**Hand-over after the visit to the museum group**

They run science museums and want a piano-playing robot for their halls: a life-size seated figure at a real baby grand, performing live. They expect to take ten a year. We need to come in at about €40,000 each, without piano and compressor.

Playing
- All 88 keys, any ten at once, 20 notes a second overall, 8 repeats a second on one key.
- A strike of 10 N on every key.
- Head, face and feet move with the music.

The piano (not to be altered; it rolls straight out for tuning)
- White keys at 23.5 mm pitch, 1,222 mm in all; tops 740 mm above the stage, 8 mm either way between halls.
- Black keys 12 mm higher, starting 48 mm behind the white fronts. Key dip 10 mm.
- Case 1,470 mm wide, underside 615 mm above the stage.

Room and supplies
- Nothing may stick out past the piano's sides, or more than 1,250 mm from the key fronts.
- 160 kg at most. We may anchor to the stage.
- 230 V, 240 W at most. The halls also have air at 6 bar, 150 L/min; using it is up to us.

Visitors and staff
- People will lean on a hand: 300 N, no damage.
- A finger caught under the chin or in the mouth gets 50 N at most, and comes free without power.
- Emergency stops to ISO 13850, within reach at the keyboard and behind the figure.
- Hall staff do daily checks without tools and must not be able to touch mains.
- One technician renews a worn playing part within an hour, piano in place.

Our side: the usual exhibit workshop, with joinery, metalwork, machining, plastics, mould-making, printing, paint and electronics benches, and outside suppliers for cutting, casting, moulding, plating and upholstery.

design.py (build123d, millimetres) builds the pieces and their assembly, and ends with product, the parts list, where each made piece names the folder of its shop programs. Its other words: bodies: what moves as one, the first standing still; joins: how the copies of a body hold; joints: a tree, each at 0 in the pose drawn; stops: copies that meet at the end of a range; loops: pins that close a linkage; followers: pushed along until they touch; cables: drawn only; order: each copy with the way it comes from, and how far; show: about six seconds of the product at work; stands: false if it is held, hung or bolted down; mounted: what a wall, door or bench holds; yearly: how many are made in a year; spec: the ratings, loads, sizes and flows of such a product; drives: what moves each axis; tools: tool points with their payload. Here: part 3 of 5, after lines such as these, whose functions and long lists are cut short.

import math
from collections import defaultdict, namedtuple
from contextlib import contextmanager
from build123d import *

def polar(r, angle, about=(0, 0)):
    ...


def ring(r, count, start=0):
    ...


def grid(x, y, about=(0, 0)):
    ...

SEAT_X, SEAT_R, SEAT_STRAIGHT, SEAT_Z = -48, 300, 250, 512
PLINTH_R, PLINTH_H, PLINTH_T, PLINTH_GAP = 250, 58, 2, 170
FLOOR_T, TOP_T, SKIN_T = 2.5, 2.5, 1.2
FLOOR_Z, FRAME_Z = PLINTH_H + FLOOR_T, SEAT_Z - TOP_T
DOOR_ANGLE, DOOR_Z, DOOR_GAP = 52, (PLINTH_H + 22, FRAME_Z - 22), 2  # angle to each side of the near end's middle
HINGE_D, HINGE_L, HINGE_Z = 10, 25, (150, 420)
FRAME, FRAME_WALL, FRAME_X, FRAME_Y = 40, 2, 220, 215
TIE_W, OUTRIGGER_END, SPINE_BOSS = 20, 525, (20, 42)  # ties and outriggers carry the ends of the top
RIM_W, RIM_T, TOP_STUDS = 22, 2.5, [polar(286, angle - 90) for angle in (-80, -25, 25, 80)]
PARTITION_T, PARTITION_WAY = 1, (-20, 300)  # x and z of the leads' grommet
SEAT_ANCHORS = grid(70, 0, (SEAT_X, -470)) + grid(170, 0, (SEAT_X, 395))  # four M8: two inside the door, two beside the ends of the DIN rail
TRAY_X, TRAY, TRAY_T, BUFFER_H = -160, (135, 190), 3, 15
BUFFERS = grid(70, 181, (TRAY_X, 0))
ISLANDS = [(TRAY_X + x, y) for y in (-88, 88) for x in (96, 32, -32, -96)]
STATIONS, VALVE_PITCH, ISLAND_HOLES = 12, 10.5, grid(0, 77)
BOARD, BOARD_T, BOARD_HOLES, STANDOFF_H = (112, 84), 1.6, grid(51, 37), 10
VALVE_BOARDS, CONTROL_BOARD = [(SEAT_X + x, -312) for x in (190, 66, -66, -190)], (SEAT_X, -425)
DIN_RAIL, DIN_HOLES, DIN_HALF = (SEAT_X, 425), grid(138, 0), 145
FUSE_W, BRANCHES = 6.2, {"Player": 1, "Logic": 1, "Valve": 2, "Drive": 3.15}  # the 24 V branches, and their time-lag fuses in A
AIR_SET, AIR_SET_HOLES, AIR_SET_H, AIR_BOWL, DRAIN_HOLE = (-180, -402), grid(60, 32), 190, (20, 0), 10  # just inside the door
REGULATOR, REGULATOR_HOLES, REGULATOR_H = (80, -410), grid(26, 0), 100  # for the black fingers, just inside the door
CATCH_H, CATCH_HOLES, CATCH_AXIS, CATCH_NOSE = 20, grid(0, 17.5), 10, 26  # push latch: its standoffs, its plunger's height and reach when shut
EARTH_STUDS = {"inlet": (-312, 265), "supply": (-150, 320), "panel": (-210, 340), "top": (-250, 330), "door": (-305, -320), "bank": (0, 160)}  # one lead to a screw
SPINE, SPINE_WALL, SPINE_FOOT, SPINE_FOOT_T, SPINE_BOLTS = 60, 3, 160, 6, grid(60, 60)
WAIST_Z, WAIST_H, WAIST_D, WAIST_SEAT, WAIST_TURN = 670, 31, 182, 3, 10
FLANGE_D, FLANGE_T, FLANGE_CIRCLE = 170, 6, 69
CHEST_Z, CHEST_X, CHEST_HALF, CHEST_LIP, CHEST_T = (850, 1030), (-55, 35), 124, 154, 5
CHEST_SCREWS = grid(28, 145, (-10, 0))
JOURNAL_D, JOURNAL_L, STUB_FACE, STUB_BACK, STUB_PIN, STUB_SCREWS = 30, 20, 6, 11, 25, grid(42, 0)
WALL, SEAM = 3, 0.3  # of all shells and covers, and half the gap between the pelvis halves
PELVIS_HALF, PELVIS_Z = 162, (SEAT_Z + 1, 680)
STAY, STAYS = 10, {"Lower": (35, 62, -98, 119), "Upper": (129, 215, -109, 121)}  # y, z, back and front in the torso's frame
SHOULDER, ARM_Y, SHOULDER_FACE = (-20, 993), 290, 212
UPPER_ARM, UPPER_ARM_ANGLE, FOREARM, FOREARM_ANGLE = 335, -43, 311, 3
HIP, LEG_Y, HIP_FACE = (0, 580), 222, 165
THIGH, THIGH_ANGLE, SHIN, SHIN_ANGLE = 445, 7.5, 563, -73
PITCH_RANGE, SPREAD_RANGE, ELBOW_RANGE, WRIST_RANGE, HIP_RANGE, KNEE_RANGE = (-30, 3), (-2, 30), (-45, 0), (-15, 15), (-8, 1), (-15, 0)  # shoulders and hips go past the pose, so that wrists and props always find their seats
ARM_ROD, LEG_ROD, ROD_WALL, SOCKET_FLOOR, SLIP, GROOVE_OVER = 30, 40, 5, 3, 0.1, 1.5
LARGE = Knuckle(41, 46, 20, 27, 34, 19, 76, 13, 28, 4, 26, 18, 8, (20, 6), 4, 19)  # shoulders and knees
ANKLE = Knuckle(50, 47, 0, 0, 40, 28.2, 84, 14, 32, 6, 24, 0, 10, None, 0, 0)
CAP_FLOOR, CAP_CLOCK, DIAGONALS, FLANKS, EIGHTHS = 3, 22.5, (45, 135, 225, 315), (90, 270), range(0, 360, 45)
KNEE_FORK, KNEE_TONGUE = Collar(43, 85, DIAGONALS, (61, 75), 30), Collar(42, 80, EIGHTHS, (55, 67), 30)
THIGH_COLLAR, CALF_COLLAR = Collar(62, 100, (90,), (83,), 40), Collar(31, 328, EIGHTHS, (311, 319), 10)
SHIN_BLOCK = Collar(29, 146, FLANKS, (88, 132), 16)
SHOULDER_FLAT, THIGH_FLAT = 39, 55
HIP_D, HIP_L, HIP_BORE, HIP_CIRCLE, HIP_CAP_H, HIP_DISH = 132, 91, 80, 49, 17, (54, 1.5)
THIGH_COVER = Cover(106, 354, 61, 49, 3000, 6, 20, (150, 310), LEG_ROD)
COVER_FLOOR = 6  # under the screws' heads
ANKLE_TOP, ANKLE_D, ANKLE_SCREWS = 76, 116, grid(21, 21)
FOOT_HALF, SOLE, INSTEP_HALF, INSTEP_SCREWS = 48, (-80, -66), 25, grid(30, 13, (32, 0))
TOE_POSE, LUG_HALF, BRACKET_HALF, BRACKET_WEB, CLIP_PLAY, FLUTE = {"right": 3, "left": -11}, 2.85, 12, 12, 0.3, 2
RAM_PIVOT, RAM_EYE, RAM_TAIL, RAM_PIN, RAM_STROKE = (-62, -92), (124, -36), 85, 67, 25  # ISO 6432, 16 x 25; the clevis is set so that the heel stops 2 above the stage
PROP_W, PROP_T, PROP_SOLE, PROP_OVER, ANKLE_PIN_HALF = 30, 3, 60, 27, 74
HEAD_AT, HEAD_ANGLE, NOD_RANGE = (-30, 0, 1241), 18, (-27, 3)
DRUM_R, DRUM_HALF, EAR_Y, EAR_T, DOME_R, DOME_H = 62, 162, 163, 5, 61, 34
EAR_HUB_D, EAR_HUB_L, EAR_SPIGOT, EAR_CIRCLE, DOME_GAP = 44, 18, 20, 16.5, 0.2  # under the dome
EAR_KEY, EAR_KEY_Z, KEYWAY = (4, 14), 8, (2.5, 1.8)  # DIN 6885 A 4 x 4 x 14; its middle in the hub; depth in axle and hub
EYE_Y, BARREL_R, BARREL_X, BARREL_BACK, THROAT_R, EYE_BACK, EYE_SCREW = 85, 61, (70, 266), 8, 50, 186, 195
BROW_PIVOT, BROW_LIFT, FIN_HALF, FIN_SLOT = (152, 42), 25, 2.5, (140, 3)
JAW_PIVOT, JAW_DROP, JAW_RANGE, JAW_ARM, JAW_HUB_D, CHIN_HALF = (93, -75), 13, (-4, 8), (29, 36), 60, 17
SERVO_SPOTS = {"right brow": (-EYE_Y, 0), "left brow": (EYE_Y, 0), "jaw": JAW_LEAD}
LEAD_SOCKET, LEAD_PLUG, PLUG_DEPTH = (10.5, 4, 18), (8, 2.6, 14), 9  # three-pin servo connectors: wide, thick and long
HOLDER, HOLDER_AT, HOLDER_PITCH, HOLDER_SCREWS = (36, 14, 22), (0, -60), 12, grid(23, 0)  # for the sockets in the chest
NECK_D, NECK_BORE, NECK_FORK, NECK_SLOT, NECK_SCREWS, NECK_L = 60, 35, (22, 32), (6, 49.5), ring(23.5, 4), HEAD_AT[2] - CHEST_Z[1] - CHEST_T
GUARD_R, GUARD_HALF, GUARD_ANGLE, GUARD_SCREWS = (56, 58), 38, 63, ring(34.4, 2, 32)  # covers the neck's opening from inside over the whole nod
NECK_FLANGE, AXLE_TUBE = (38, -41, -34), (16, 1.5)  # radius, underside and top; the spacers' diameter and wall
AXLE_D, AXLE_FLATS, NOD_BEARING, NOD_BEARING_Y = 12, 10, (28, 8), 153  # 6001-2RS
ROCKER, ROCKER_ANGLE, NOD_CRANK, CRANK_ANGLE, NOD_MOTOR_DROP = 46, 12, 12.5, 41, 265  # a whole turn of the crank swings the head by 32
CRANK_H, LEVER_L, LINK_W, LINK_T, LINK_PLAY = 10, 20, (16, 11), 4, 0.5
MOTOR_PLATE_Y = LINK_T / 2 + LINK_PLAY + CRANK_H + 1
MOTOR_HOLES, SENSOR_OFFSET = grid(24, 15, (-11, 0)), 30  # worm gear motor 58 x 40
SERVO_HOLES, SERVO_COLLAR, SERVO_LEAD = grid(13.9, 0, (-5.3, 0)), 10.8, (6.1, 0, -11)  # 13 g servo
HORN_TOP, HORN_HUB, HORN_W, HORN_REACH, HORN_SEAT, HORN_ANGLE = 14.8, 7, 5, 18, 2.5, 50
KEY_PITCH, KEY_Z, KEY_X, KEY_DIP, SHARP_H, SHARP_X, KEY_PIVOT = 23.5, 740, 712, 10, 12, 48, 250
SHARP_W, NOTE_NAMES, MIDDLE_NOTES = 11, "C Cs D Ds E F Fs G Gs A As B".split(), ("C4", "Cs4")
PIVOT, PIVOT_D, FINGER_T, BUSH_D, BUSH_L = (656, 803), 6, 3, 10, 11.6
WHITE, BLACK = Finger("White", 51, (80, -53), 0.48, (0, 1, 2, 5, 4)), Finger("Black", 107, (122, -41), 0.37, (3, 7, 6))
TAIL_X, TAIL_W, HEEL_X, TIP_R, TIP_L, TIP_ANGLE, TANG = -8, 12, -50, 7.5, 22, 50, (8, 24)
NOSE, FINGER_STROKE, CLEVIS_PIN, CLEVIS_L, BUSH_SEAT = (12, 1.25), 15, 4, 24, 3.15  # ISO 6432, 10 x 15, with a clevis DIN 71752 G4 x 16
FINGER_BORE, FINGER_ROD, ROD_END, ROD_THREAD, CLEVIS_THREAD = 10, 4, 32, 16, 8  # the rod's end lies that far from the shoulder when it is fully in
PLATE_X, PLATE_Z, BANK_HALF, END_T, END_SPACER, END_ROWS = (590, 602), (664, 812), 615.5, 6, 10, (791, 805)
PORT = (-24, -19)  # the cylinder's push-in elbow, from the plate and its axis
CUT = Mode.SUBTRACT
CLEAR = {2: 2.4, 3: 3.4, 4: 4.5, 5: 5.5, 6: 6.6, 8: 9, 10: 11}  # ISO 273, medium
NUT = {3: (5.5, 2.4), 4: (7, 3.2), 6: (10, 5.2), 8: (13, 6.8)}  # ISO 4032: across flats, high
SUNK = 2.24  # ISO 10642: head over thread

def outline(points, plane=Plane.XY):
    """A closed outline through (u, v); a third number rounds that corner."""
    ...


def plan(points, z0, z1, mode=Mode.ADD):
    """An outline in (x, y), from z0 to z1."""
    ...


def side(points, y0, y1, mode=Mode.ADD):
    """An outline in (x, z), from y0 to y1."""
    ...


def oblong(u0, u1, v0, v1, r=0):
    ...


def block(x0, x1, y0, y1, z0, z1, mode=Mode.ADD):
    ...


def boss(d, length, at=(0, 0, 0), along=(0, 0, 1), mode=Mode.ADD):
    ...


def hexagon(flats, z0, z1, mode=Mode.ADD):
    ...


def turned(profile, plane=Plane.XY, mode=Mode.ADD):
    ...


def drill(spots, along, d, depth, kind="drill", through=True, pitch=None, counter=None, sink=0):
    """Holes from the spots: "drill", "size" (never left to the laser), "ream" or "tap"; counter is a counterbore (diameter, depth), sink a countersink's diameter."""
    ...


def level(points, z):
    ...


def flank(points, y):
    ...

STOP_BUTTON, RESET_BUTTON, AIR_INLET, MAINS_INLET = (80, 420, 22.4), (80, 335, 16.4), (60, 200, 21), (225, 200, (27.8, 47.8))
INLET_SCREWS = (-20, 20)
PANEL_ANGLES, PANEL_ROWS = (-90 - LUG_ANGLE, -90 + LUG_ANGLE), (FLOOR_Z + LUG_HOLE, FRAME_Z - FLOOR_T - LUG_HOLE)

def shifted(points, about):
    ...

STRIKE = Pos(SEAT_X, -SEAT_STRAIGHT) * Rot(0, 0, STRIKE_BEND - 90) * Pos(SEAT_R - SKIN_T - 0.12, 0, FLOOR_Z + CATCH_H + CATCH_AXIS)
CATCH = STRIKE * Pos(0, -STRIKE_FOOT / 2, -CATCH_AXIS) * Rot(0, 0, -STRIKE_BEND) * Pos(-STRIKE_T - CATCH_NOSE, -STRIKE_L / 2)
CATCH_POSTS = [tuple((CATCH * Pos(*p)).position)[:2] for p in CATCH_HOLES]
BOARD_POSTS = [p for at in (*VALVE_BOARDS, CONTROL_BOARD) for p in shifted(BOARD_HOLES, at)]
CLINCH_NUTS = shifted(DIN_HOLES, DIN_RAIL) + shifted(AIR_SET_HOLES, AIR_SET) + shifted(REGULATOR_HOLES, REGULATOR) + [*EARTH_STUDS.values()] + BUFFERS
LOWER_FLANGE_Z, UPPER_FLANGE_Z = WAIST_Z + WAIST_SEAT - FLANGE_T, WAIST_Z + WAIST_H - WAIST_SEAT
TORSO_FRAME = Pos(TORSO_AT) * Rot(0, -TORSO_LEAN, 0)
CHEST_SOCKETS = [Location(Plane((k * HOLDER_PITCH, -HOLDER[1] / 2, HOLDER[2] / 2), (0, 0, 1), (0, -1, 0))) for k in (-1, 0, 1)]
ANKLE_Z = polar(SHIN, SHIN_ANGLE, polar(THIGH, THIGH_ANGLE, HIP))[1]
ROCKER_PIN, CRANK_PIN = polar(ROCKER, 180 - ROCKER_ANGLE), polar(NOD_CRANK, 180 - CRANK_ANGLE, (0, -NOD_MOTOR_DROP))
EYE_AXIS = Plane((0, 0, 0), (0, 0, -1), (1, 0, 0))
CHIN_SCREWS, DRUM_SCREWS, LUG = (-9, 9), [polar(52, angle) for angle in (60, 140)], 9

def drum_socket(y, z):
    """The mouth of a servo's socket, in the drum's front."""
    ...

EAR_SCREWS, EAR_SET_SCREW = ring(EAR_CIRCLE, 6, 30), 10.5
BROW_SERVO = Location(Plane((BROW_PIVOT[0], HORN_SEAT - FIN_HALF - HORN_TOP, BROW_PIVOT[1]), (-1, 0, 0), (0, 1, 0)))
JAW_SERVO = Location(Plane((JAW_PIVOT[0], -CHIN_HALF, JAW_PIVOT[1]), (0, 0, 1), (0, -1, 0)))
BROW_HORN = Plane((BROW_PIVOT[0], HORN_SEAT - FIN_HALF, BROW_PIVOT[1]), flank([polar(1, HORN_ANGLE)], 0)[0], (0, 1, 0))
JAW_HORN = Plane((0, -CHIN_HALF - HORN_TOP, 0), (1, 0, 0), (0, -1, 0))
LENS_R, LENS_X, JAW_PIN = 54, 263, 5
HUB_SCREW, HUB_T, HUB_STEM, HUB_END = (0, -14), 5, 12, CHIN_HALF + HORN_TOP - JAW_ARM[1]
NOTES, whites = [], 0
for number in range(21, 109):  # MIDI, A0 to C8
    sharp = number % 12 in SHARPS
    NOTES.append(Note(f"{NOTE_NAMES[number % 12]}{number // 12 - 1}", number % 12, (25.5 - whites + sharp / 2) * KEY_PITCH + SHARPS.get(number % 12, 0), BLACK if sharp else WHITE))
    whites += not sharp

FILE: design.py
def make_standoff(height=STANDOFF_H):
    with BuildPart() as part:
        hexagon(5.5, 0, height)
        boss(3, 6, along=(0, 0, -1))
        boss(3, 7, (0, 0, height), (0, 0, -1), CUT)
    return part.part


def make_rubber_buffer():
    with BuildPart() as part:
        boss(15, BUFFER_H)
        boss(4, BUFFER_H + 20, (0, 0, -10))
    return part.part


def hinge_half(way):
    """A weld-on hinge with its fillet; x points away from the wall."""
    with BuildPart() as part:
        boss(HINGE_D, HINGE_L, along=(0, 0, way))
        block(-HINGE_D / 2 - 1, 0, way * 1.5, way * 5, 0, way * HINGE_L)
        boss(6 + 0.1 * (way > 0), 18 + (way > 0), mode=CUT if way > 0 else Mode.ADD)
    return part.part


# ---------------------------------------------------------------- bought units

CLEVIS_X, LOCK_NUT_H = PIVOT[0] + TAIL_X - PLATE_X[0], 2.2
G_QUARTER = (13.157, 1.337)  # ISO 228, G1/4
PISTON_IN = (-17 - FINGER_STROKE, -11 - FINGER_STROKE)  # its faces when it lies on the end buffer


def make_finger_cylinder():
    """Goes into a plain hole with its elbow downward; the nose nut draws its shoulder onto the plate."""
    nose, rear, bore, gland = NOSE[0] / 2, -33 - FINGER_STROKE, FINGER_BORE / 2, (FINGER_ROD + SLIP) / 2
    with BuildPart() as part:
        turned([(0, rear - 11), (7.5, rear - 11), (7.5, rear), (5.65, rear), (5.65, -11), (7.5, -11), (7.5, 0), (nose, 0), (nose, 12), (gland, 12), (gland, -11), (bore, -11), (bore, PISTON_IN[0]), (0, PISTON_IN[0])], EYE_AXIS)
        block(-9.5, -1.5, -4, 4, PORT[1] - 4, -6)
        boss(10, -9 - PORT[0], (PORT[0], 0, PORT[1]), (1, 0, 0))
    return part.part


def make_finger_piston():
    """Drawn fully in, on the cylinder's end buffer: the finger's down stop."""
    (back, front), r, rod = PISTON_IN, (FINGER_BORE - SLIP) / 2, FINGER_ROD / 2
    with BuildPart() as part:
        turned([(0, back), (r, back), (r, front), (rod, front), (rod, ROD_END), (0, ROD_END)], EYE_AXIS)
    return part.part


def make_finger_clevis():
    """With its lock nut. It is set key by key, so that the stroke ends just as the key bottoms."""
    back = CLEVIS_X - CLEVIS_L
    with BuildPart() as part:
        block(back, CLEVIS_X + 5, -4, 4, -4, 4)
        block(back + CLEVIS_THREAD, CLEVIS_X + 6, -2.1, 2.1, -5, 5, CUT)
        extrude(outline(ring(NUT[4][0] / math.sqrt(3), 6, 30), Plane.YZ.offset(back)), LOCK_NUT_H, dir=(-1, 0, 0))
        boss(FINGER_ROD, CLEVIS_L, (back + CLEVIS_THREAD, 0, 0), (-1, 0, 0), CUT)
        boss(CLEVIS_PIN, 9, (CLEVIS_X, -4.5, 0), (0, 1, 0))  # a clip pin
    return part.part


RAM_PORTS = (-6, -71)


def make_ankle_cylinder():
    end = 8 - RAM_TAIL
    with BuildPart() as part:
        turned([(0, end), (10, end), (10, end + 12), (8.65, end + 12), (8.65, -12), (10, -12), (10, 0), (8, 0), (8, 17), (3.05, 17), (3.05, -12), (8, -12), (8, end + 12), (0, end + 12)])
        side([(-8, end), (-8, end - 16, 7), (8, end - 16, 7), (8, end)], -6, 6)
        boss(6.05, 12, (0, -6, -RAM_TAIL), (0, 1, 0), CUT)
        for z in RAM_PORTS:
            boss(5, 5, (-10, 0, z), (1, 0, 0), CUT)
    return part.part


def make_ankle_piston():
    """Drawn fully in, with its lock nut and its clevis DIN 71752 G6 x 24."""
    with BuildPart() as part:
        turned([(0, 20 - RAM_TAIL), (7.95, 20 - RAM_TAIL), (7.95, -12 - RAM_STROKE), (3, -12 - RAM_STROKE), (3, RAM_PIN - 39), (5, RAM_PIN - 39), (5, RAM_PIN - 26), (0, RAM_PIN - 26)])
        side([(-6, RAM_PIN - 27), (6, RAM_PIN - 27), (6, RAM_PIN + 7, 4), (-6, RAM_PIN + 7, 4)], -6, 6)
        block(-7, 7, -3.1, 3.1, RAM_PIN - 24, RAM_PIN + 8, CUT)
        boss(6, 12, (0, -6, RAM_PIN), (0, 1, 0), CUT)
    return part.part


def make_throttle():
    with BuildPart() as part:
        turned([(0, -4), (2.5, -4), (2.5, 0), (4.5, 0), (4.5, 16), (1.5, 16), (1.5, 20), (3.5, 20), (3.5, 25), (0, 25)])
        boss(8, 19, (0, 0, 9), (1, 0, 0))
    return part.part


def make_gear_motor():
    with BuildPart() as part:
        plan(oblong(-40, 18, -20, 20, 3), -33, 0)
        boss(31.5, 62, (-40, 0, -16.5), (-1, 0, 0))
        boss(13, 1)
        boss(8.1, 31, (0, 0, -30), mode=CUT)
        for spot in level(MOTOR_HOLES, -6):
            boss(4, 6, spot, mode=CUT)
    return part.part


def make_gear_motor_shaft():
    with BuildPart() as part:
        boss(8, 44.9, (0, 0, -29.9))
        block(-5, -3, -5, 5, 3, 16, CUT)
    return part.part


def make_home_sensor():
    with BuildPart() as part:
        boss(8, 30, (0, 0, CHEST_T - 30))
    return part.part


def make_servo():
    with BuildPart() as part:
        block(-16.7, 6.1, -6.1, 6.1, -15.9, 6.8)
        block(-21.5, 10.9, -6.1, 6.1, 0, 2.5)
        boss(11.6, SERVO_COLLAR)
        boss(4.9, SERVO_COLLAR, mode=CUT)
        drill(level(SERVO_HOLES, 2.5), (0, 0, -1), 2.1, 2.5)
    return part.part


def make_servo_output():
    """The spline with its horn; z = 0 is the horn's top."""
    with BuildPart() as part:
        boss(4.8, HORN_TOP - 0.05, along=(0, 0, -1))
        boss(HORN_HUB, HORN_TOP - SERVO_COLLAR - 0.3, along=(0, 0, -1))
        block(0, HORN_REACH, -HORN_W / 2, HORN_W / 2, -1.5, 0)
        boss(2, 8, along=(0, 0, -1), mode=CUT)
    return part.part


def keyed_section():
    """Two bevelled corners let a servo plug in one way round only."""
    x, y = LEAD_PLUG[0] / 2, LEAD_PLUG[1] / 2
    return [(-x, -y), (x, -y), (x, y - 0.8), (x - 0.8, y), (0.8 - x, y), (-x, y - 0.8)]

def make_lead_socket():
    wide, thick, long = LEAD_SOCKET
    with BuildPart() as part:
        block(-wide / 2, wide / 2, -thick / 2, thick / 2, -long, 0)
        plan(keyed_section(), -PLUG_DEPTH, 0, CUT)
    return part.part


def make_lead_plug():
    with BuildPart() as part:
        plan(keyed_section(), -PLUG_DEPTH, LEAD_PLUG[2] - PLUG_DEPTH)
    return part.part


def foot_flange(x, y, holes, d):
    block(-x, x, -y, y, 0, 4)
    drill(level(holes, 4), (0, 0, -1), CLEAR[d], 4)


def station_y(k):
    return (k - (STATIONS - 1) / 2) * VALVE_PITCH


def make_valve_island():
    with BuildPart() as part:
        foot_flange(22, 82, ISLAND_HOLES, 3)
        block(-22, 22, -72, 72, 0, 22)
        for k in range(STATIONS):
            block(-22, 6, station_y(k) - 5, station_y(k) + 5, 22, 52)
            boss(9.5, 10, (14, station_y(k), 22))
    return part.part


def make_din_rail():
    """Top hat 35 x 7.5 to EN 60715."""
    with BuildPart() as part:
        half = [(13.5, 0), (13.5, 6.5), (17.5, 6.5), (17.5, 7.5), (12.5, 7.5), (12.5, 1)]
        extrude(outline(half + [(-y, z) for y, z in half[::-1]], Plane.YZ), DIN_HALF, both=True)
        drill(level(DIN_HOLES, 1), (0, 0, -1), CLEAR[4], 1)
    return part.part


def din_module(width, height, length=86, shoulder=50):
    with BuildPart() as part:
        half = [(17.5, 7.5), (17.5, 6.5), (16.9, 6.5), (16.9, 3), (length / 2, 3), (length / 2, shoulder), (23, shoulder), (23, height)]
        extrude(outline(half + [(-y, z) for y, z in half[::-1]], Plane.YZ), width / 2, both=True)
    return part.part


def make_fuse_terminal():
    return din_module(FUSE_W, 88, 92, 60)


def make_air_set():
    """The bowl has 56 under it to come off; its drain tube drops through the foot."""
    top, (x, y) = AIR_SET_H, AIR_BOWL
    with BuildPart() as part:
        foot_flange(68, 40, AIR_SET_HOLES, 4)
        boss(DRAIN_HOLE, 4, (x, y, 0), mode=CUT)
        block(-50, 50, 20, 24, 0, top)
        block(-68, 68, -20, 20, top - 40, top)
        boss(36, 90, (x, y, top - 130))
        boss(32, 40, (x, y, top))
        boss(36, 18, (x, -20, top - 20), (0, -1, 0))
    return part.part


def make_row_regulator():
    """Lowers the pressure for the black fingers, whose levers are stronger; it lets the air back when the dump valve opens."""
    top = REGULATOR_H
    with BuildPart() as part:
        foot_flange(33, 22, REGULATOR_HOLES, 4)
        block(-20, 20, 20, 22, 0, top)
        block(-20, 20, -20, 20, top - 36, top)
        boss(28, 40, (0, 0, top - 36), (0, 0, -1))
        boss(34, 18, (0, -20, top - 18), (0, -1, 0))
    return part.part


def make_door_catch():
    """The door has no handle: a push on it frees the plunger, which throws it ajar. The slots set it flush"""
    with BuildPart() as part:
        plan(oblong(-7, 7, -23, 23, 4), 0, 3)
        block(-20, 20, -9, 9, 0, CATCH_AXIS + 7)
        boss(10, CATCH_NOSE, (0, 0, CATCH_AXIS), (1, 0, 0))
        with BuildSketch():
            with Locations(*CATCH_HOLES):
                SlotOverall(6, 3.5)
        extrude(amount=3, mode=CUT)
    return part.part


def panel_unit(front, bush, back):
    with BuildPart() as part:
        turned([(0, -back), (bush / 2, -back), (bush / 2, 0), *front])
    return part.part


def make_stop_button():
    return panel_unit([(14.75, 0), (14.75, 11), (10, 11), (10, 20), (20, 20), (20, 35), (0, 39, 52)], 22, 47)


def make_reset_button():
    return panel_unit([(9, 0), (9, 2), (6, 2), (6, 2.3), (0, 2.3)], 16, 33)


def make_air_inlet():
    port = G_QUARTER[0] / 2
    return panel_unit([(12, 0), (12, 15), (port, 15), (port, 3), (0, 3)], 20, 24)


def make_mains_inlet():
    with BuildPart() as part:
        block(-25.75, 25.75, -15.5, 15.5, 0, 3)
        plan(oblong(-5, 5, -25, 25, 4), 0, 3)
        block(-23.5, 23.5, -13.5, 13.5, -30, 0)
        drill([(0, y, 3) for y in INLET_SCREWS], (0, 0, -1), CLEAR[3], 3, sink=3 * SUNK)
    return part.part


# ---------------------------------------------------------------- piano

CASE_HALF, CASE_Z, KEY_L, KEY_H, KEY_END, KEY_STICK, LID_ANGLE = 735, (615, 862), 150, 20, 500, 4, 23
CASE = [(1290, -CASE_HALF, 230), (1400, -120, 400), (1770, 120, 280), (1850, CASE_HALF, 320)]
PIANO_LEGS, PEDALS = [(880, -675), (880, 675), (1670, 380)], (-115, 0, 115)


def key_tail(k):
    """Both sides of a key's rear part, from the key's middle: a white key is cut back beside black ones."""
    n, half = NOTES[k], KEY_PITCH / 2 - 0.5
    if n.finger is BLACK:
        return -SHARP_W / 2, SHARP_W / 2
    return [NOTES[k - way].y - n.y - way * (SHARP_W / 2 + 0.75) if 0 <= k - way < len(NOTES) and NOTES[k - way].finger is BLACK else way * half for way in (-1, 1)]


def make_piano_case():
    with BuildPart() as lid:
        plan([(840, -CASE_HALF), *CASE, (840, CASE_HALF)], CASE_Z[1] - 4, CASE_Z[1] + 18)
    with BuildPart() as part:
        plan([(KEY_X - 18, -CASE_HALF, 8), *CASE, (KEY_X - 18, CASE_HALF, 8)], *CASE_Z)
        side([(600, 730), (KEY_X - 19, 730), (KEY_X - 8, 748, 12), (790, 750), (855, 785, 30), (860, 880), (600, 880)], -800, 800, CUT)
        block(KEY_X - 2, KEY_X + KEY_L + 3, -26 * KEY_PITCH - 1, 26 * KEY_PITCH + 1, KEY_Z - KEY_H - KEY_DIP - 0.3, 880, CUT)
        for x0, x1, low, high in ((KEY_L, KEY_PIVOT - 8, -KEY_DIP, 1), (KEY_PIVOT + 8, KEY_END + 5, 0, 60)):
            block(KEY_X + x0, KEY_X + x1, -26 * KEY_PITCH - 1, 26 * KEY_PITCH + 1, KEY_Z - KEY_H + low, KEY_Z + high, CUT)
        with Locations(*[(KEY_X + KEY_PIVOT, n.y + sum(key_tail(k)) / 2, KEY_Z - KEY_H / 2) for k, n in enumerate(NOTES)]):
            Box(16, 2 * KEY_STICK + 0.3, KEY_H + 2, mode=CUT)
        side(shifted(ring(3, 4), (KEY_X + KEY_PIVOT, KEY_Z - KEY_H / 2)), -26.5 * KEY_PITCH, 26.5 * KEY_PITCH)  # the balance rail
        block(600, KEY_X, -26 * KEY_PITCH - 1, 26 * KEY_PITCH + 1, KEY_Z - KEY_H, 880, CUT)
        add(lid.part.rotate(Axis((0, CASE_HALF - 10, CASE_Z[1]), (1, 0, 0)), -LID_ANGLE))
        boss(30, 575, (1085, 25 - CASE_HALF, CASE_Z[1] - 10), (0, 0.41, 0.91))
        for x, y in PIANO_LEGS:
            side([(x - 32, 100), (x + 32, 100), (x + 45, 560), (x + 90, 590), (x + 90, CASE_Z[0]), (x - 70, CASE_Z[0]), (x - 70, 590), (x - 45, 560)], y - 35, y + 35)
        block(975, 1065, -170, 170, 45, 135)
        for y in (-85, 85):
            block(995, 1045, y - 25, y + 25, 135, CASE_Z[0])
    return part.part


def make_piano_castor():
    with BuildPart() as part:
        block(-30, 30, -32, 32, 62, 100)
        block(-14, 8, -18, 18, 20, 62)
        boss(50, 28, (-12, -14, 25), (0, 1, 0))
    return part.part


def make_piano_pedal():
    with BuildPart() as part:
        plan([(0, -10), (0, 10), (-135, 24, 20), (-135, -24, 20)], 0, 14)
    return part.part


def key_lever(y):
    """The lever inside the case: its weighted end lifts the key."""
    block(KEY_L - 10, KEY_END, y - KEY_STICK, y + KEY_STICK, -KEY_H, 0)
    block(KEY_END - 150, KEY_END, y - KEY_STICK, y + KEY_STICK, -KEY_H, 40)
    side(shifted(ring(3.07, 12), (KEY_PIVOT, -KEY_H / 2)), y - KEY_STICK, y + KEY_STICK, CUT)


def white_key(name):
    half, tail = KEY_PITCH / 2 - 0.5, key_tail([n.name for n in NOTES].index(name))
    with BuildPart() as part:
        block(0, SHARP_X - 4, -half, half, -KEY_H, 0)
        block(0, KEY_L, *tail, -KEY_H, 0)
        key_lever(sum(tail) / 2)
    return part.part


def make_black_key():
    with BuildPart() as part:
        block(SHARP_X, KEY_L, -SHARP_W / 2, SHARP_W / 2, -KEY_H, SHARP_H)
        key_lever(0)
    return part.part


# ---------------------------------------------------------------- places, in the order of assembly
# Threads in metal get medium thread locker, but for earth screws and the service panel's; running pivots and clevis pins are greased, the faces of clamped joints stay dry.

PLACES, BODIES, JOINS, STEPS = defaultdict(list), defaultdict(list), [], [[]]
X, Y, Z = Vector(1, 0, 0), Vector(0, 1, 0), Vector(0, 0, 1)
HANDS = {"right": -1, "left": 1}


def spot(frame, *point):
    return (frame * Pos(*point)).position if point else frame.position


def toward(frame, way):
    return spot(frame, *way) - frame.position


def facing(point, way):
    """A place whose z points that way."""
    return Location(Plane(point, z_dir=way))


def put(name, body, *places, way=Z, travel=40, path=None, along_with=False):
    """Adds copies in one step; they come from `way`, in their own coordinates. along_with: in the step before."""
    names = [f"{name}-{len(PLACES[name]) + k + 1}" for k in range(len(places))]
    PLACES[name] += places
    BODIES[body] += names
    if along_with:
        STEPS[-1][-1]["put"] = STEPS[-1][-1]["put"] + names
    else:
        STEPS[-1].append({"put": names, **({"path": path} if path else {"from": toward(places[0], way), "travel": travel} if STEPS[-1] else {})})
    return names[0] if len(names) == 1 else names


def screw(name, body, frame, points, way, travel=None):
    return put(name, body, *[frame * facing(p, way) for p in points], travel=travel or float(name.rpartition("x")[2]) + 3)


def collar_screws(collar, body, frame, r=None, way=-1):
    for angle in collar.angles:
        screw(f"Sunk screw M4x{collar.screw}", body, frame, [(*polar((r or collar.r) - 0.5, angle), way * z) for z in collar.rows], (*polar(1, angle), 0))


def join(kind, first, *others):
    JOINS.extend([other, first, kind] for other in others)


@contextmanager
def group(name, way=Z, travel=100, path=None):
    STEPS.append([])
    yield
    steps = STEPS.pop()
    STEPS[-1] += [{"group": name, "steps": steps}, {"put": ["@" + name], **({"path": path} if path else {"from": way, "travel": travel})}]


def link(at, y, angle):
    """A link's frame: z along it, at that angle above level."""
    return Pos(at[0], y, at[1]) * Rot(0, 90 - angle, 0)


JOINTS, STOPS, LOOPS, DRIVES, FOLLOWERS = [], [], [], [], []
WORLD, FLIP = Location(), Rot(0, 180, 0)


def hinge(name, on, moves, frame, axis, swing=None, stop=None, **more):
    JOINTS.append({"name": name, "type": "hinge", "on": on, "moves": moves, "at": spot(frame), "axis": toward(frame, axis), **({"range": swing} if swing else {}), **more})
    STOPS.extend({"joint": name, "at": end, "between": stop} for end in (swing if stop else ()))


# Pedestal: MIG welded with its hinge pins, then painted, then fitted out
FLOOR, NEAR_END, FAR_END = Pos(0, 0, FLOOR_Z), Pos(SEAT_X, -SEAT_STRAIGHT), Pos(SEAT_X, SEAT_STRAIGHT) * Rot(0, 0, 180)
floor = put("Floor plate", "stage", Pos(0, 0, PLINTH_H))
join("press", floor, *screw("Clinch nut", "stage", WORLD, level(CLINCH_NUTS, PLINTH_H), -Z, 10))
join("weld", floor, *put("Anchor sleeve", "stage", *[Pos(*p) for p in SEAT_ANCHORS], way=-Z))
join("weld", floor, *put("Plinth", "stage", NEAR_END, FAR_END, way=-Z))
uprights = put("Frame upright", "stage", *[FLOOR * Pos(*p) for p in grid(FRAME_X, FRAME_Y, (SEAT_X, 0))])
join("weld", floor, *uprights)
join("weld", put("Partition", "stage", FLOOR * Pos(SEAT_X, FRAME_Y - FRAME / 2) * Rot(90, 0, 0)), *uprights[1::2])
rails = put("Frame rail", "stage", *[Pos(x, FRAME_Y + FRAME / 2 + 5, FRAME_Z - FRAME / 2) * Rot(90, 0, 0) for x, _ in grid(FRAME_X, 0, (SEAT_X, 0))], way=Y)
bearers = put("Frame bearer", "stage", *[Pos(SEAT_X - FRAME_X + FRAME / 2, y, FRAME_Z - FRAME / 2) * Rot(0, 90, 0) for x, y in SPINE_BOLTS if x > 0], way=-X, travel=60)
for k, rail in enumerate(rails):
    join("weld", rail, *uprights[2 * k : 2 * k + 2], *bearers)
for k, (x, y) in enumerate(SPINE_BOLTS):
    join("weld", bearers[k % 2], put("Spine boss", "stage", Pos(x, y, FRAME_Z - FRAME_WALL - SPINE_BOSS[1]), way=-Z, travel=50))
outriggers = []
for end in (NEAR_END, FAR_END):
    middle = end * Pos(0, SEAT_STRAIGHT - FRAME_Y, FRAME_Z - FRAME / 2)
    tie = put("Frame tie", "stage", middle * Pos(FRAME / 2 - FRAME_X, 0) * Rot(0, 90, 0), way=-X, travel=60)
    outriggers.append(put("Frame outrigger", "stage", middle * Location(Plane((0, -TIE_W / 2, 0), Z, -Y))))
    join("weld", tie, *rails, outriggers[-1])
UPSIDE_DOWN, jambs, walls = Pos(0, 0, PLINTH_H + FRAME_Z) * FLIP, [], []
for end, name in ((NEAR_END, "Door jamb"), (FAR_END, "Service jamb")):
    jambs += [put(name, "stage", end, way=-Y), put("Door jamb", "stage", end * UPSIDE_DOWN, way=-Y)]
    sills = put("Door sill", "stage", end, end * UPSIDE_DOWN, way=-Y)
    for jamb in jambs[-2:]:
        join("weld", jamb, floor, *sills)
    walls.append([*jambs[-2:], sills[1]])
for near, far_jamb, sill, frame in zip(jambs, jambs[::-1], sills, (FAR_END, FAR_END * UPSIDE_DOWN)):
    join("weld", near, far_jamb)
    join("weld", sill, *[put("Panel lug", "stage", frame * Rot(0, 0, angle) * Pos(SEAT_R - SKIN_T - 0.06, 0, FLOOR_Z), way=-X, travel=20) for angle in PANEL_ANGLES])
for end, wall, outrigger in zip((NEAR_END, FAR_END), walls, outriggers):
    join("weld", put("Top rim", "stage", end * Pos(0, 0, FRAME_Z - RIM_T)), *wall, outrigger)
DOOR_HINGES = [NEAR_END * Rot(0, 0, -90 - DOOR_ANGLE + math.degrees(DOOR_GAP / 2 / SEAT_R)) * Pos(SEAT_R + HINGE_D / 2 + 1, 0, z) for z in HINGE_Z]
join("weld", jambs[1], *put("Hinge pin", "stage", *DOOR_HINGES, way=X))
for rail, (x, _) in zip(rails, grid(FRAME_X, 0, (SEAT_X, 0))):
    join("press", rail, *[screw("Tube plug", "stage", WORLD, [(x, hand * (FRAME_Y + FRAME / 2 + 5), FRAME_Z - FRAME / 2)], hand * Y, 15) for hand in HANDS.values()])

# Valves, air set and electrics
LEAD_WAY = Pos(PARTITION_WAY[0], FRAME_Y - FRAME / 2, PARTITION_WAY[1]) * Rot(90, 0, 0)
put("Partition grommet", "stage", LEAD_WAY)
put("Rubber buffer", "stage", *[FLOOR * Pos(*p) for p in BUFFERS], travel=500)
TRAY_TOP = FLOOR * Pos(0, 0, BUFFER_H + TRAY_T)
with group("valves", path=[(0, 0, 25), (70, 0, 0), (0, -800, 0)]):
    put("Valve tray", "stage", FLOOR * Pos(0, 0, BUFFER_H))
    put("Valve island", "stage", *[TRAY_TOP * Pos(*p) for p in ISLANDS])
    screw("Cap screw M3x8", "stage", TRAY_TOP, level([p for at in ISLANDS for p in shifted(ISLAND_HOLES, at)], 4), Z)
screw("Nut M4", "stage", TRAY_TOP, level(BUFFERS, 0), Z, 500)
put("Tall standoff", "stage", *[FLOOR * Pos(*p) for p in CATCH_POSTS])
AIR, LOW_AIR = FLOOR * Pos(*AIR_SET), FLOOR * Pos(*REGULATOR)  # their gauges face the door
for name, place, holes, top, size in (("Air set", AIR, AIR_SET_HOLES, 4, "M4x12"), ("Row regulator", LOW_AIR, REGULATOR_HOLES, 4, "M4x12"), ("DIN rail", FLOOR * Pos(*DIN_RAIL), DIN_HOLES, 1, "M4x8"), ("Door catch", CATCH, CATCH_HOLES, 3, "M3x8")):
    put(name, "stage", place)
    screw(f"Cap screw {size}", "stage", place, level(holes, top), Z, 300)


def earth_terminals(*places):
    """On bare metal: the coat is masked there."""
    for name, z in (("Earth tag", 0), ("Toothed washer", 1), ("Cap screw M4x8", 1.5)):
        put(name, "stage", *[place * Pos(0, 0, z) for place in places], travel=500)
    return places


EARTHS = dict(zip(EARTH_STUDS, earth_terminals(*[FLOOR * Pos(*p) for p in EARTH_STUDS.values()])))
BREAKER, SUPPLY, RELAY, PLAYER = (FLOOR * Pos(*DIN_RAIL) * Pos(x, 0) for x in (-112, -57, 32, 92))
FUSES = {f"{name} fuse": SUPPLY * Pos(41 + k * (FUSE_W + SLIP), 0) for k, name in enumerate(BRANCHES)}
for name, place in (("Breaker", BREAKER), ("Power supply", SUPPLY), *FUSES.items(), ("Safety relay", RELAY), ("Player", PLAYER)):
    join("snap", "DIN rail-1", put(name, "stage", place))
put("Standoff", "stage", *[FLOOR * Pos(*p) for p in BOARD_POSTS])
put("Valve board", "stage", *[FLOOR * Pos(*p, STANDOFF_H) for p in VALVE_BOARDS])
put("Control board", "stage", FLOOR * Pos(*CONTROL_BOARD, STANDOFF_H))
screw("Button screw M3x6", "stage", FLOOR, level(BOARD_POSTS, STANDOFF_H + BOARD_T), Z, 500)
STOP_AT, RESET_AT, AIR_AT, MAINS_AT = (Pos(SEAT_X - SEAT_R, y, z) * Rot(0, -90, 0) for y, z, _ in (STOP_BUTTON, RESET_BUTTON, AIR_INLET, MAINS_INLET))
for name, place in (("Stop button", STOP_AT), ("Reset button", RESET_AT), ("Air inlet", AIR_AT)):
    put(name, "stage", place, travel=50)
    put(name + " nut", "stage", place * Pos(0, 0, -SKIN_T) * FLIP, travel=48)
put("Mains inlet", "stage", MAINS_AT)
screw("Sunk screw M3x10", "stage", MAINS_AT, [(0, y, 3) for y in INLET_SCREWS], Z)
screw("Nut M3", "stage", MAINS_AT, [(0, y, -SKIN_T) for y in INLET_SCREWS], -Z, 40)
DOOR_TAB, PANEL_TAB = (end * Rot(0, 0, angle) * Pos(SEAT_R - SKIN_T - 0.02, 0, 130) * Rot(0, -90, 0) for end, angle in ((NEAR_END, -136), (FAR_END, -55)))
TOP_TAB = Pos(-230, 400, FRAME_Z) * FLIP
STUDS = [end * Pos(*p, FRAME_Z) * FLIP for end in (NEAR_END, FAR_END) for p in TOP_STUDS]
with group("top"):
    seat_top = put("Seat top", "stage", Pos(0, 0, FRAME_Z))
    join("weld", seat_top, put("Earth tab", "stage", TOP_TAB))
    for stud in put("Weld stud", "stage", *STUDS):
        join("weld", stud, seat_top)
    put("Seat grommet", "stage", Pos(0, 0, FRAME_Z))
for place in STUDS:  # by the doorway and the service opening
    put("Flange nut", "stage", place * Pos(0, 0, RIM_T), path=[-80 * Z, (SEAT_X - spot(place).X) * X, math.copysign(400, spot(place).Y) * Y])
with group("panel", Y):
    join("weld", put("Service panel", "stage", FAR_END), put("Earth tab", "stage", PANEL_TAB))
for angle in PANEL_ANGLES:
    screw("Button screw M5x8", "stage", FAR_END, [(*polar(SEAT_R, angle), z) for z in PANEL_ROWS], (*polar(1, angle), 0))


def outward(at, y, hand):
    """z points outward along a hip or shoulder axis, y up."""
    return Location(Plane((at[0], hand * y, at[1]), (-hand, 0, 0), (0, hand, 0)))


def axles(name, body, carrier, at, face):
    """Beams and stub axles, welded to each side of the carrier, with their stop pins."""
    stubs, pins = {}, {}
    for hand in HANDS.values():
        beam, stubs[hand] = put(name, body, outward(at, 0, hand)), put("Stub axle", body, outward(at, face, hand))
        join("weld", beam, carrier, stubs[hand])
    for hand in HANDS.values():
        pins[hand] = put("Dowel 6x16", body, outward(at, face, hand) * Pos(0, STUB_PIN, -10))
        join("press", stubs[hand], pins[hand])
    return stubs, pins


def glued_socket(body, holder, place):
    """Pushed in from behind, with its lead on it."""
    socket_copy = put("Lead socket", body, place, way=-Z, travel=20)
    join("glue", holder, socket_copy)
    return place, socket_copy


# Trunk
with group("hips"):
    foot, spine = put("Spine foot", "stage", Pos(0, 0, SEAT_Z)), put("Lower spine", "stage", Pos(0, 0, SEAT_Z + SPINE_FOOT_T))
    join("weld", spine, foot, put("Lower waist flange", "stage", Pos(0, 0, LOWER_FLANGE_Z)))
    hip_stubs, hip_pins = axles("Hip beam", "stage", spine, HIP, HIP_FACE)
screw("Cap screw M10x25", "stage", WORLD, level(SPINE_BOLTS, SEAT_Z + SPINE_FOOT_T), Z)
with group("door", path=[25 * Z, -100 * Y]):  # welded and painted on its own, and hung on its pins open
    door = put("Door", "door", NEAR_END)
    strike_plate = put("Door strike", "door", STRIKE, way=-X)
    join("weld", door, strike_plate, put("Earth tab", "door", DOOR_TAB), *put("Hinge barrel", "door", *DOOR_HINGES, way=X))
STEPS[-1][-1]["turn"] = {"at": spot(DOOR_HINGES[0]), "axis": -Z, "angle": 120}
hinge("door", "stage", "door", DOOR_HINGES[0], -Z, (0, 150), holds_by=["Door catch-1", strike_plate])
waist_ring = put("Waist ring", "stage", Pos(0, 0, WAIST_Z))
with group("chest"):
    flange, spine = put("Upper waist flange", "torso", Pos(0, 0, UPPER_FLANGE_Z)), put("Upper spine", "torso", Pos(0, 0, UPPER_FLANGE_Z + FLANGE_T))
    chest = put("Chest frame", "torso", WORLD)
    join("weld", spine, flange, chest)
    for way in (-1, 1):
        join("weld", put("Chest gusset", "torso", Location(Plane((way * SPINE / 2, 0, CHEST_Z[0]), way * Y, way * X))), spine, chest)
    for (name, (y, z, *_)), carrier in zip(STAYS.items(), (spine, chest)):
        join("weld", carrier, *[put(f"{name} stay", "torso", TORSO_FRAME * Pos(0, hand * y, z), way=hand * Y) for hand in HANDS.values()])
    shoulder_stubs, shoulder_pins = axles("Shoulder beam", "torso", chest, SHOULDER, SHOULDER_FACE)
    put("Chest grommet", "torso", Pos(0, 0, CHEST_Z[0]))
for name, z in (("Washer M6", 0), ("Cap screw M6x40", 1.6)):
    waist_screws = [put(name, "stage", Pos(x, y, UPPER_FLANGE_Z + FLANGE_T + z), path=[42 * Z, (4 * x, 4 * y, 0)]) for x, y in ring(FLANGE_CIRCLE, 4)]
HOLDER_SEAT = Pos(*HOLDER_AT, CHEST_Z[0] + CHEST_T)
holder = put("Socket holder", "torso", HOLDER_SEAT)
screw("Cap screw M4x12", "torso", HOLDER_SEAT, level(HOLDER_SCREWS, 4), Z)
IN_CHEST = {name: glued_socket("torso", holder, HOLDER_SEAT * place) for name, place in zip(SERVO_SPOTS, CHEST_SOCKETS)}
RAISED = {f"{side_name} elbow": ELBOW_RANGE[0] for side_name in HANDS}  # the wrists leave their slots first
hinge("waist", "stage", "torso", Pos(0, 0, UPPER_FLANGE_Z), Z, (-WAIST_TURN, WAIST_TURN), [flange, waist_screws[0]], after=RAISED, holds_by=[waist_ring, flange])
for place in (WORLD, Rot(0, 0, 180)):
    put("Pelvis half", "stage", place, way=Y, travel=200)
    screw("Sunk screw M4x10", "stage", place, flank(shifted(STUB_SCREWS, HIP), PELVIS_HALF), Y)

# Neck: a crank in the chest raises the head through a slotted rod, and lets it sink by its own weight
NECK, HEAD_FRAME, UPRIGHT = Pos(HEAD_AT), Pos(HEAD_AT) * Rot(0, HEAD_ANGLE, 0), Rot(90, 0, 0)
NOD_SEAT = NECK * Location(Plane((0, MOTOR_PLATE_Y + CHEST_T, -NOD_MOTOR_DROP), Z, -Y))
CRANK = NOD_SEAT * Rot(0, 0, 90 - CRANK_ANGLE)
with group("neck", Z, 220):
    join("weld", put("Neck plate", "torso", Pos(0, 0, CHEST_Z[1])), put("Nod motor plate", "torso", NOD_SEAT, way=-X))
    with group("neck tube"):
        put("Neck", "torso", NECK)
        put("Neck guard", "torso", NECK, way=-Z, travel=NECK_L)
        screw("Tapping screw 2.9x16", "torso", NECK, level(GUARD_SCREWS, NECK_FLANGE[2]), Z)
    screw("Cap screw M4x12", "torso", NECK, level(NECK_SCREWS, -NECK_L - CHEST_T), -Z, 120)
    nod_motor = [put("Gear motor", "torso", NOD_SEAT, way=-Z), put("Gear motor shaft", "nod crank", CRANK, along_with=True)]
    screw("Sunk screw M4x10", "torso", NOD_SEAT, level(MOTOR_HOLES, CHEST_T), Z)
    put("Home sensor", "torso", NOD_SEAT * Pos(0, SENSOR_OFFSET), way=-Z)
    put("Sensor nut", "torso", NOD_SEAT * Pos(0, SENSOR_OFFSET) * FLIP)
    put("Crank", "nod crank", CRANK * Pos(0, 0, CHEST_T + 1))
    screw("Set screw M4x8", "nod crank", CRANK, [(-11, 0, CHEST_T + 1 + CRANK_H / 2)], -X)
    put("Pushrod", "pushrod", NECK * UPRIGHT * Pos(0, 0, -LINK_T / 2), path=[5 * X, 300 * Z])
    screw("Link screw", "nod crank", NECK, flank([CRANK_PIN], -LINK_T / 2 - LINK_PLAY), -Y, 20)
    put("Fork sleeve", "torso", NECK * UPRIGHT, way=Y)
    head_axle = put("Head axle", "torso", NECK * UPRIGHT, travel=220)
    screw("Set screw M5x10", "torso", NECK, level(grid(0, sum(NECK_FORK) / 2), AXLE_FLATS / 2 + 10), Z)
screw("Cap screw M5x10", "torso", WORLD, level(CHEST_SCREWS, CHEST_Z[1] + CHEST_T), Z)
hinge("head nod", "torso", "head", NECK, Y, NOD_RANGE, after={"waist": 0})
hinge("nod crank", "torso", "nod crank", NOD_SEAT, Z, (-30, 130), holds_by=nod_motor)
hinge("pushrod", "head", "pushrod", NECK * Pos(flank([ROCKER_PIN], 0)[0]), Y)
LOOPS.append({"between": ["pushrod", "nod crank"], "at": spot(NECK, *flank([CRANK_PIN], 0)[0]), "axis": Y})  # at the slot's end, where the pin stays unless the head is held up
DRIVES.append({"joint": "head nod", "by": nod_motor, "rated": 6, "peak": 12, "speed": 30})  # 1.8 N m at 24 rpm under load, times lever over crank; the worm locks itself


def torso_shell(name, way, path):
    put(name, "torso", TORSO_FRAME, path=[toward(TORSO_FRAME, move) for move in path])
    screw("Button screw M5x12", "torso", TORSO_FRAME, [(ends[way > 0] + way * WALL, hand * y, z) for y, z, *ends in STAYS.values() for hand in HANDS.values()], way * X)


def plug_in(body, sockets, name, travel=20):
    place, socket_copy = sockets[name]
    join("press", socket_copy, put("Lead plug", body, place, travel=travel))


def servo(name, seat, horn, way):
    parts = [put("Servo", "head", seat, way=way, travel=20), put("Servo output", name, horn, along_with=True)]
    screw("Tapping screw 2x8", "head", seat, level(SERVO_HOLES, 2.5), Z)
    DRIVES.append({"joint": name, "by": parts, "rated": 0.09, "peak": 0.18, "speed": 300})  # at half its stall torque


# Head: each half of the drum brings its sockets along, and their leads drop down the neck into the open chest; the barrels are solvent-cemented on
torso_shell("Torso back", -1, [-200 * X])
IN_DRUM = {}
for side_name, hand in reversed(HANDS.items()):
    eye, seat = HEAD_FRAME * Pos(0, hand * EYE_Y, 0), NECK * facing((0, hand * NOD_BEARING_Y, 0), hand * Y)
    put("Axle sleeve", "torso", NECK * facing((0, 0, 0), hand * Y), travel=160)
    with group(f"{side_name} drum", hand * Y, 200):
        drum = put(f"{side_name.title()} head drum", "head", HEAD_FRAME)
        IN_DRUM |= {name: glued_socket("head", drum, HEAD_FRAME * drum_socket(y, z)) for name, (y, z) in SERVO_SPOTS.items() if y * hand > 0}
        if hand > 0:
            join("glue", drum, put("Lever nut", "head", NECK * Pos(flank([ROCKER_PIN], LINK_T / 2 + LINK_PLAY + LEVER_L)[0]) * Rot(0, HEAD_ANGLE, 0) * UPRIGHT))
        join("glue", drum, put("Nod bearing outer", "head", seat))
        join("press", head_axle, put("Nod bearing inner", "torso", seat, along_with=True))
    if hand > 0:
        screw("Link screw", "head", NECK, flank([ROCKER_PIN], -LINK_T / 2 - LINK_PLAY), -Y, 40)
    else:
        screw("Tapping screw 2.9x16", "head", HEAD_FRAME, flank(DRUM_SCREWS, -LUG), -Y, DRUM_HALF + 20)
    put("Shim ring", "torso", seat * Pos(0, 0, NOD_BEARING[1]))
    ear = NECK * Location(Plane((0, hand * EAR_Y, 0), Z, hand * Y))
    put("Ear key", "torso", ear * Location(Plane((AXLE_D / 2 - KEYWAY[0], 0, EAR_KEY_Z), Z, X)), travel=70)
    with group(f"{side_name} ear", hand * Y, 60):
        put("Ear hub", "torso", ear)
        put("Ear blade", "torso", NECK * Pos(0, hand * (EAR_Y + EAR_T / 2), 0) * UPRIGHT * Pos(0, 0, -EAR_T / 2), way=hand * Z)
        screw("Sunk screw M3x10", "torso", ear, level(EAR_SCREWS, 0), -Z)
    screw("Set screw M4x12", "torso", ear, [(AXLE_D / 2 - KEYWAY[0] + EAR_KEY[0] + 12, 0, EAR_SET_SCREW)], X)
    put("Ear dome", "torso", ear * Pos(0, 0, EAR_T + DOME_GAP))
    join("glue", put("Eye collar", "head", eye * facing((BARREL_X[0], 0, 0), X)), drum, put("Eye barrel", "head", eye, way=X))
    plug_in("head", IN_DRUM, f"{side_name} brow", BARREL_X[1])  # by hand through the open barrel
    pivot = eye * Pos(BROW_PIVOT[0], 0, BROW_PIVOT[1])
    with group(f"{side_name} eye", toward(eye, X), 140):
        cup = put("Eye cup", "head", eye)
        join("glue", cup, put("Eye lens", "head", eye * facing((LENS_X, 0, 0), X)))
        brow = pivot * Rot(0, -BROW_LIFT, 0) * Pos(-BROW_PIVOT[0], 0, -BROW_PIVOT[1])
        servo(f"{side_name} brow", eye * BROW_SERVO, brow * Location(BROW_HORN), Y)
        put("Brow", f"{side_name} brow", brow, path=[4 * Y, toward(eye, 60 * Z)])
        screw("Cap screw M2x8", f"{side_name} brow", pivot, [(0, FIN_HALF, 0)], Y)
    for y, z in (polar(1, -45), polar(1, -135)):
        screw("Tapping screw 2.9x9.5", "head", eye, [(EYE_SCREW, BARREL_R * y, BARREL_R * z)], (0, y, z))
    hinge(f"{side_name} brow", "head", f"{side_name} brow", pivot, Y, (0, BROW_LIFT))
for name in IN_CHEST:
    plug_in("torso", IN_CHEST, name)
torso_shell("Torso front", 1, [90 * X, (60, 0, -80), 170 * X])  # in under the eyes, then up
plug_in("head", IN_DRUM, "jaw")
JAW = HEAD_FRAME * Pos(JAW_PIVOT[0], 0, JAW_PIVOT[1]) * Rot(0, JAW_DROP, 0)
with group("mouth", toward(HEAD_FRAME, X), 220):
    put("Chin", "head", HEAD_FRAME)
    servo("jaw", HEAD_FRAME * JAW_SERVO, JAW * Location(JAW_HORN), Z)
    put("Jaw", "jaw", JAW, way=X)
    for name, hand in (("Jaw hub", -1), ("Jaw pivot", 1)):
        place = JAW * outward((0, 0), JAW_ARM[1], hand)
        put(name, "jaw", place)
        screw("Tapping screw 2.9x9.5", "jaw", place, [(*HUB_SCREW, HUB_T - 2.5)], Z)
    screw("Cap screw M2x16", "jaw", JAW, [(0, -JAW_ARM[1] - HUB_T, 0)], -Y)
screw("Tapping screw 2.9x16", "head", HEAD_FRAME, [(DRUM_R + 6, y, 0) for y in CHIN_SCREWS], X)

hinge("jaw", "head", "jaw", JAW, Y, JAW_RANGE)


def caps(name, k, body, frame, length):
    names = []
    for hand in HANDS.values():
        place = frame * outward((0, 0), k.half, hand)
        names.append(put(name, body, place))
        inward = toward(place, Z).Y * spot(frame).Y < -1
        put(f"Cap screw M{k.screw}x{length}", body, *[place * Pos(*p, CAP_FLOOR) for p in ring(k.circle, 8, CAP_CLOCK)], travel=length + 12, path=inward and [toward(place, 40 * Z), 900 * X])
    return names


def clamp(k, body, frame, hand, cap, pin, length, bolt):
    """Stop pin, caps and centre bolt of a knuckle; gives the pin and what presses on the tongue."""
    stop = put(f"Dowel {k.pin}x{pin}", body, frame * facing((0, k.half - pin, -k.stop), Y))
    pressing = caps(cap, k, body, frame, length)[0]
    centre_bolt(k, body, frame, hand, bolt)
    return stop, pressing


def centre_bolt(k, body, frame, hand, length):
    y = k.half + k.height - k.well[1]
    screw(f"Centre bolt M{k.bolt}x{length}", body, frame, [(0, hand * y, 0)], hand * Y)
    screw(f"Nut M{k.bolt}", body, frame, [(0, -hand * y, 0)], -hand * Y, 15)


def clevis_pin(body, frame, half):
    place = frame * Pos(0, half, 0) * Rot(-90, 0, 0)
    put(f"Clevis pin 6x{2 * half}", body, place)
    put("E clip", body, place * Pos(0, 0, -2 * half - CLIP_PLAY - 0.72), way=-X, travel=15)


def toe_angle(stroke):
    """The foot's tilt with the piston that far out."""
    a, b, c = math.hypot(*RAM_PIVOT), math.hypot(*RAM_EYE), RAM_TAIL + RAM_PIN + stroke
    between = math.acos((a * a + b * b - c * c) / (2 * a * b))
    return math.degrees(between + math.atan2(*RAM_EYE[::-1]) - math.atan2(*RAM_PIVOT[::-1])) - SHIN_ANGLE - 270


# Legs; the ankles run from one end of their cylinders to the other
KNEE, TOE_UP, TOE_DOWN = polar(THIGH, THIGH_ANGLE, HIP), math.ceil(10 * toe_angle(0)) / 10, math.floor(10 * toe_angle(RAM_STROKE)) / 10
THROTTLES = []
for side_name, hand in HANDS.items():
    thigh, shin, foot = (f"{side_name} {name}" for name in ("thigh", "shin", "foot"))
    upper, lower = link(HIP, hand * LEG_Y, THIGH_ANGLE), link(KNEE, hand * LEG_Y, SHIN_ANGLE)
    hip = Location(Plane((HIP[0], hand * HIP_FACE, HIP[1]), toward(upper, Z), hand * Y))
    knee, ankle = upper * Pos(0, 0, THIGH), lower * Pos(0, 0, SHIN)
    drum = put("Hip drum", thigh, hip)
    with group(thigh, toward(upper, Z), 50):
        put("Thigh rod", thigh, upper)
        collar = upper * Rot(0, 0, -90 * hand)
        put("Thigh collar", thigh, collar, way=-Z, travel=80)
        collar_screws(THIGH_COLLAR._replace(angles=(0,)), thigh, collar, THIGH_FLAT, 1)
        knee_fork = put("Knee fork", thigh, knee)
        collar_screws(KNEE_FORK, thigh, knee)
        for place in (upper, upper * Rot(0, 0, 180)):
            put("Thigh cover", thigh, place, way=-X)
            screw("Cap screw M4x12", thigh, place, [(-LEG_ROD / 2 - COVER_FLOOR, 0, z) for z in THIGH_COVER.screws], -X, 60)
    tilt = TOE_POSE[side_name]
    sole, pivot = Pos(spot(ankle)) * Rot(0, tilt, 0), ankle * Pos(RAM_PIVOT[0], 0, RAM_PIVOT[1])
    reach = spot(sole, RAM_EYE[0], 0, RAM_EYE[1]) - spot(pivot)
    ram = Location(Plane(spot(pivot), Y.cross(reach), reach)) * Pos(0, 0, RAM_TAIL)
    stroke = reach.length - RAM_TAIL - RAM_PIN
    with group(shin, toward(upper, Z), 100):
        put("Shin rod", shin, lower)
        put("Calf collar", shin, lower, travel=200)
        for angle in CALF_COLLAR.angles:
            screw(f"Set screw M5x{CALF_COLLAR.screw}", shin, lower, [(*polar(LEG_ROD / 2 + CALF_COLLAR.screw, angle), z) for z in CALF_COLLAR.rows], (*polar(1, angle), 0))
        put("Calf sleeve", shin, lower, way=-Z, travel=270)
        knee_tongue = put("Knee tongue", shin, lower * FLIP)
        collar_screws(KNEE_TONGUE, shin, lower * FLIP)
        put("Shin block", shin, ankle, travel=90)
        collar_screws(SHIN_BLOCK, shin, ankle)
        put("Ankle fork", shin, ankle)
        screw("Cap screw M6x40", shin, ankle, level(ANKLE_SCREWS, -ANKLE.root), Z)
        caps("Ankle cap", ANKLE, shin, ankle, 12)
        with group(foot, toward(ankle, Z)):
            instep = put("Instep", foot, sole)
            join("press", instep, *[put("Ankle bush", foot, sole * facing((0, way * INSTEP_HALF, 0), way * Y)) for way in (-1, 1)])
            put("Foot", foot, sole, way=-Z)
            screw("Cap screw M6x16", foot, sole, level(INSTEP_SCREWS, SOLE[0] + 7), -Z)
        axle = ankle * facing((0, 0, 0), hand * Y)
        put("Ankle pin", shin, axle, travel=120)
        put("Large washer M5", shin, axle * Pos(0, 0, -ANKLE.half - ANKLE.height) * FLIP)
        screw("Button screw M5x12", shin, axle, [(0, 0, -ANKLE.half - ANKLE.height - 1.2)], -Z)
        put("Ankle prop", shin, Pos(spot(axle, 0, 0, ANKLE_PIN_HALF) - ANKLE_Z * Z) * Rot(0, 0, 90 * hand), way=X, travel=70)
        screw("Button screw M5x12", shin, axle, [(0, 0, ANKLE_PIN_HALF + PROP_T)], Z)
        cylinder = [put("Ankle cylinder", f"{side_name} ankle cylinder", ram, way=-X), put("Ankle piston", f"{side_name} ankle piston", ram * Pos(0, 0, stroke), along_with=True)]
        clevis_pin(shin, pivot, BRACKET_HALF)
        clevis_pin(f"{side_name} ankle piston", ram * Pos(0, 0, stroke + RAM_PIN), 6)
        THROTTLES += [(f"{side_name} ankle cylinder", ram * Location(Plane((-10, 0, z), -hand * Y, -X))) for z in RAM_PORTS]
        put("Throttle", THROTTLES[-1][0], *[place for _, place in THROTTLES[-2:]])
    pin, cap = clamp(LARGE, thigh, knee, hand, "Large cap", 20, 12, 90)
    join("press", knee_fork, pin)
    cover = hip * Pos(0, 0, HIP_L)
    put("Hip cap", thigh, cover)
    screw("Cap screw M8x16", thigh, cover, level(ring(HIP_CIRCLE, 8)[1:], CAP_FLOOR), Z)
    screw("Cap screw M8x70", thigh, cover, [(HIP_CIRCLE, 0, CAP_FLOOR)], Z)
    screw("Centre bolt M8x90", "stage", cover, [(0, 0, HIP_CAP_H - 8)], Z)
    hinge(f"{side_name} hip", "stage", thigh, Pos(spot(hip, 0, 0, 10)), Y, HIP_RANGE, [drum, hip_pins[hand]], after={f"{side_name} knee": KNEE_RANGE[0]}, holds_by=[hip_stubs[hand], drum])
    hinge(f"{side_name} knee", thigh, shin, knee, Y, KNEE_RANGE, [knee_tongue, pin], holds_by=[cap, knee_tongue])
    hinge(f"{side_name} ankle", shin, foot, ankle, Y, (TOE_UP - tilt, TOE_DOWN - tilt), after={f"{side_name} hip": 0, f"{side_name} knee": 0})
    hinge(f"{side_name} ankle cylinder", shin, f"{side_name} ankle cylinder", pivot, Y)
    JOINTS.append({"name": f"{side_name} ankle piston", "type": "slide", "on": f"{side_name} ankle cylinder", "moves": f"{side_name} ankle piston", "at": spot(ram), "axis": toward(ram, Z), "range": (-stroke, RAM_STROKE - stroke)})
    LOOPS.append({"between": [f"{side_name} ankle piston", foot], "at": spot(pivot) + reach, "axis": Y})
    DRIVES.append({"joint": f"{side_name} ankle", "by": cylinder, "rated": 5.3, "peak": 6.2, "speed": 60})  # it pulls 83 N at 0.48 MPa, on a lever of 81 at least

# Arms
ELBOW = polar(UPPER_ARM, UPPER_ARM_ANGLE, SHOULDER)
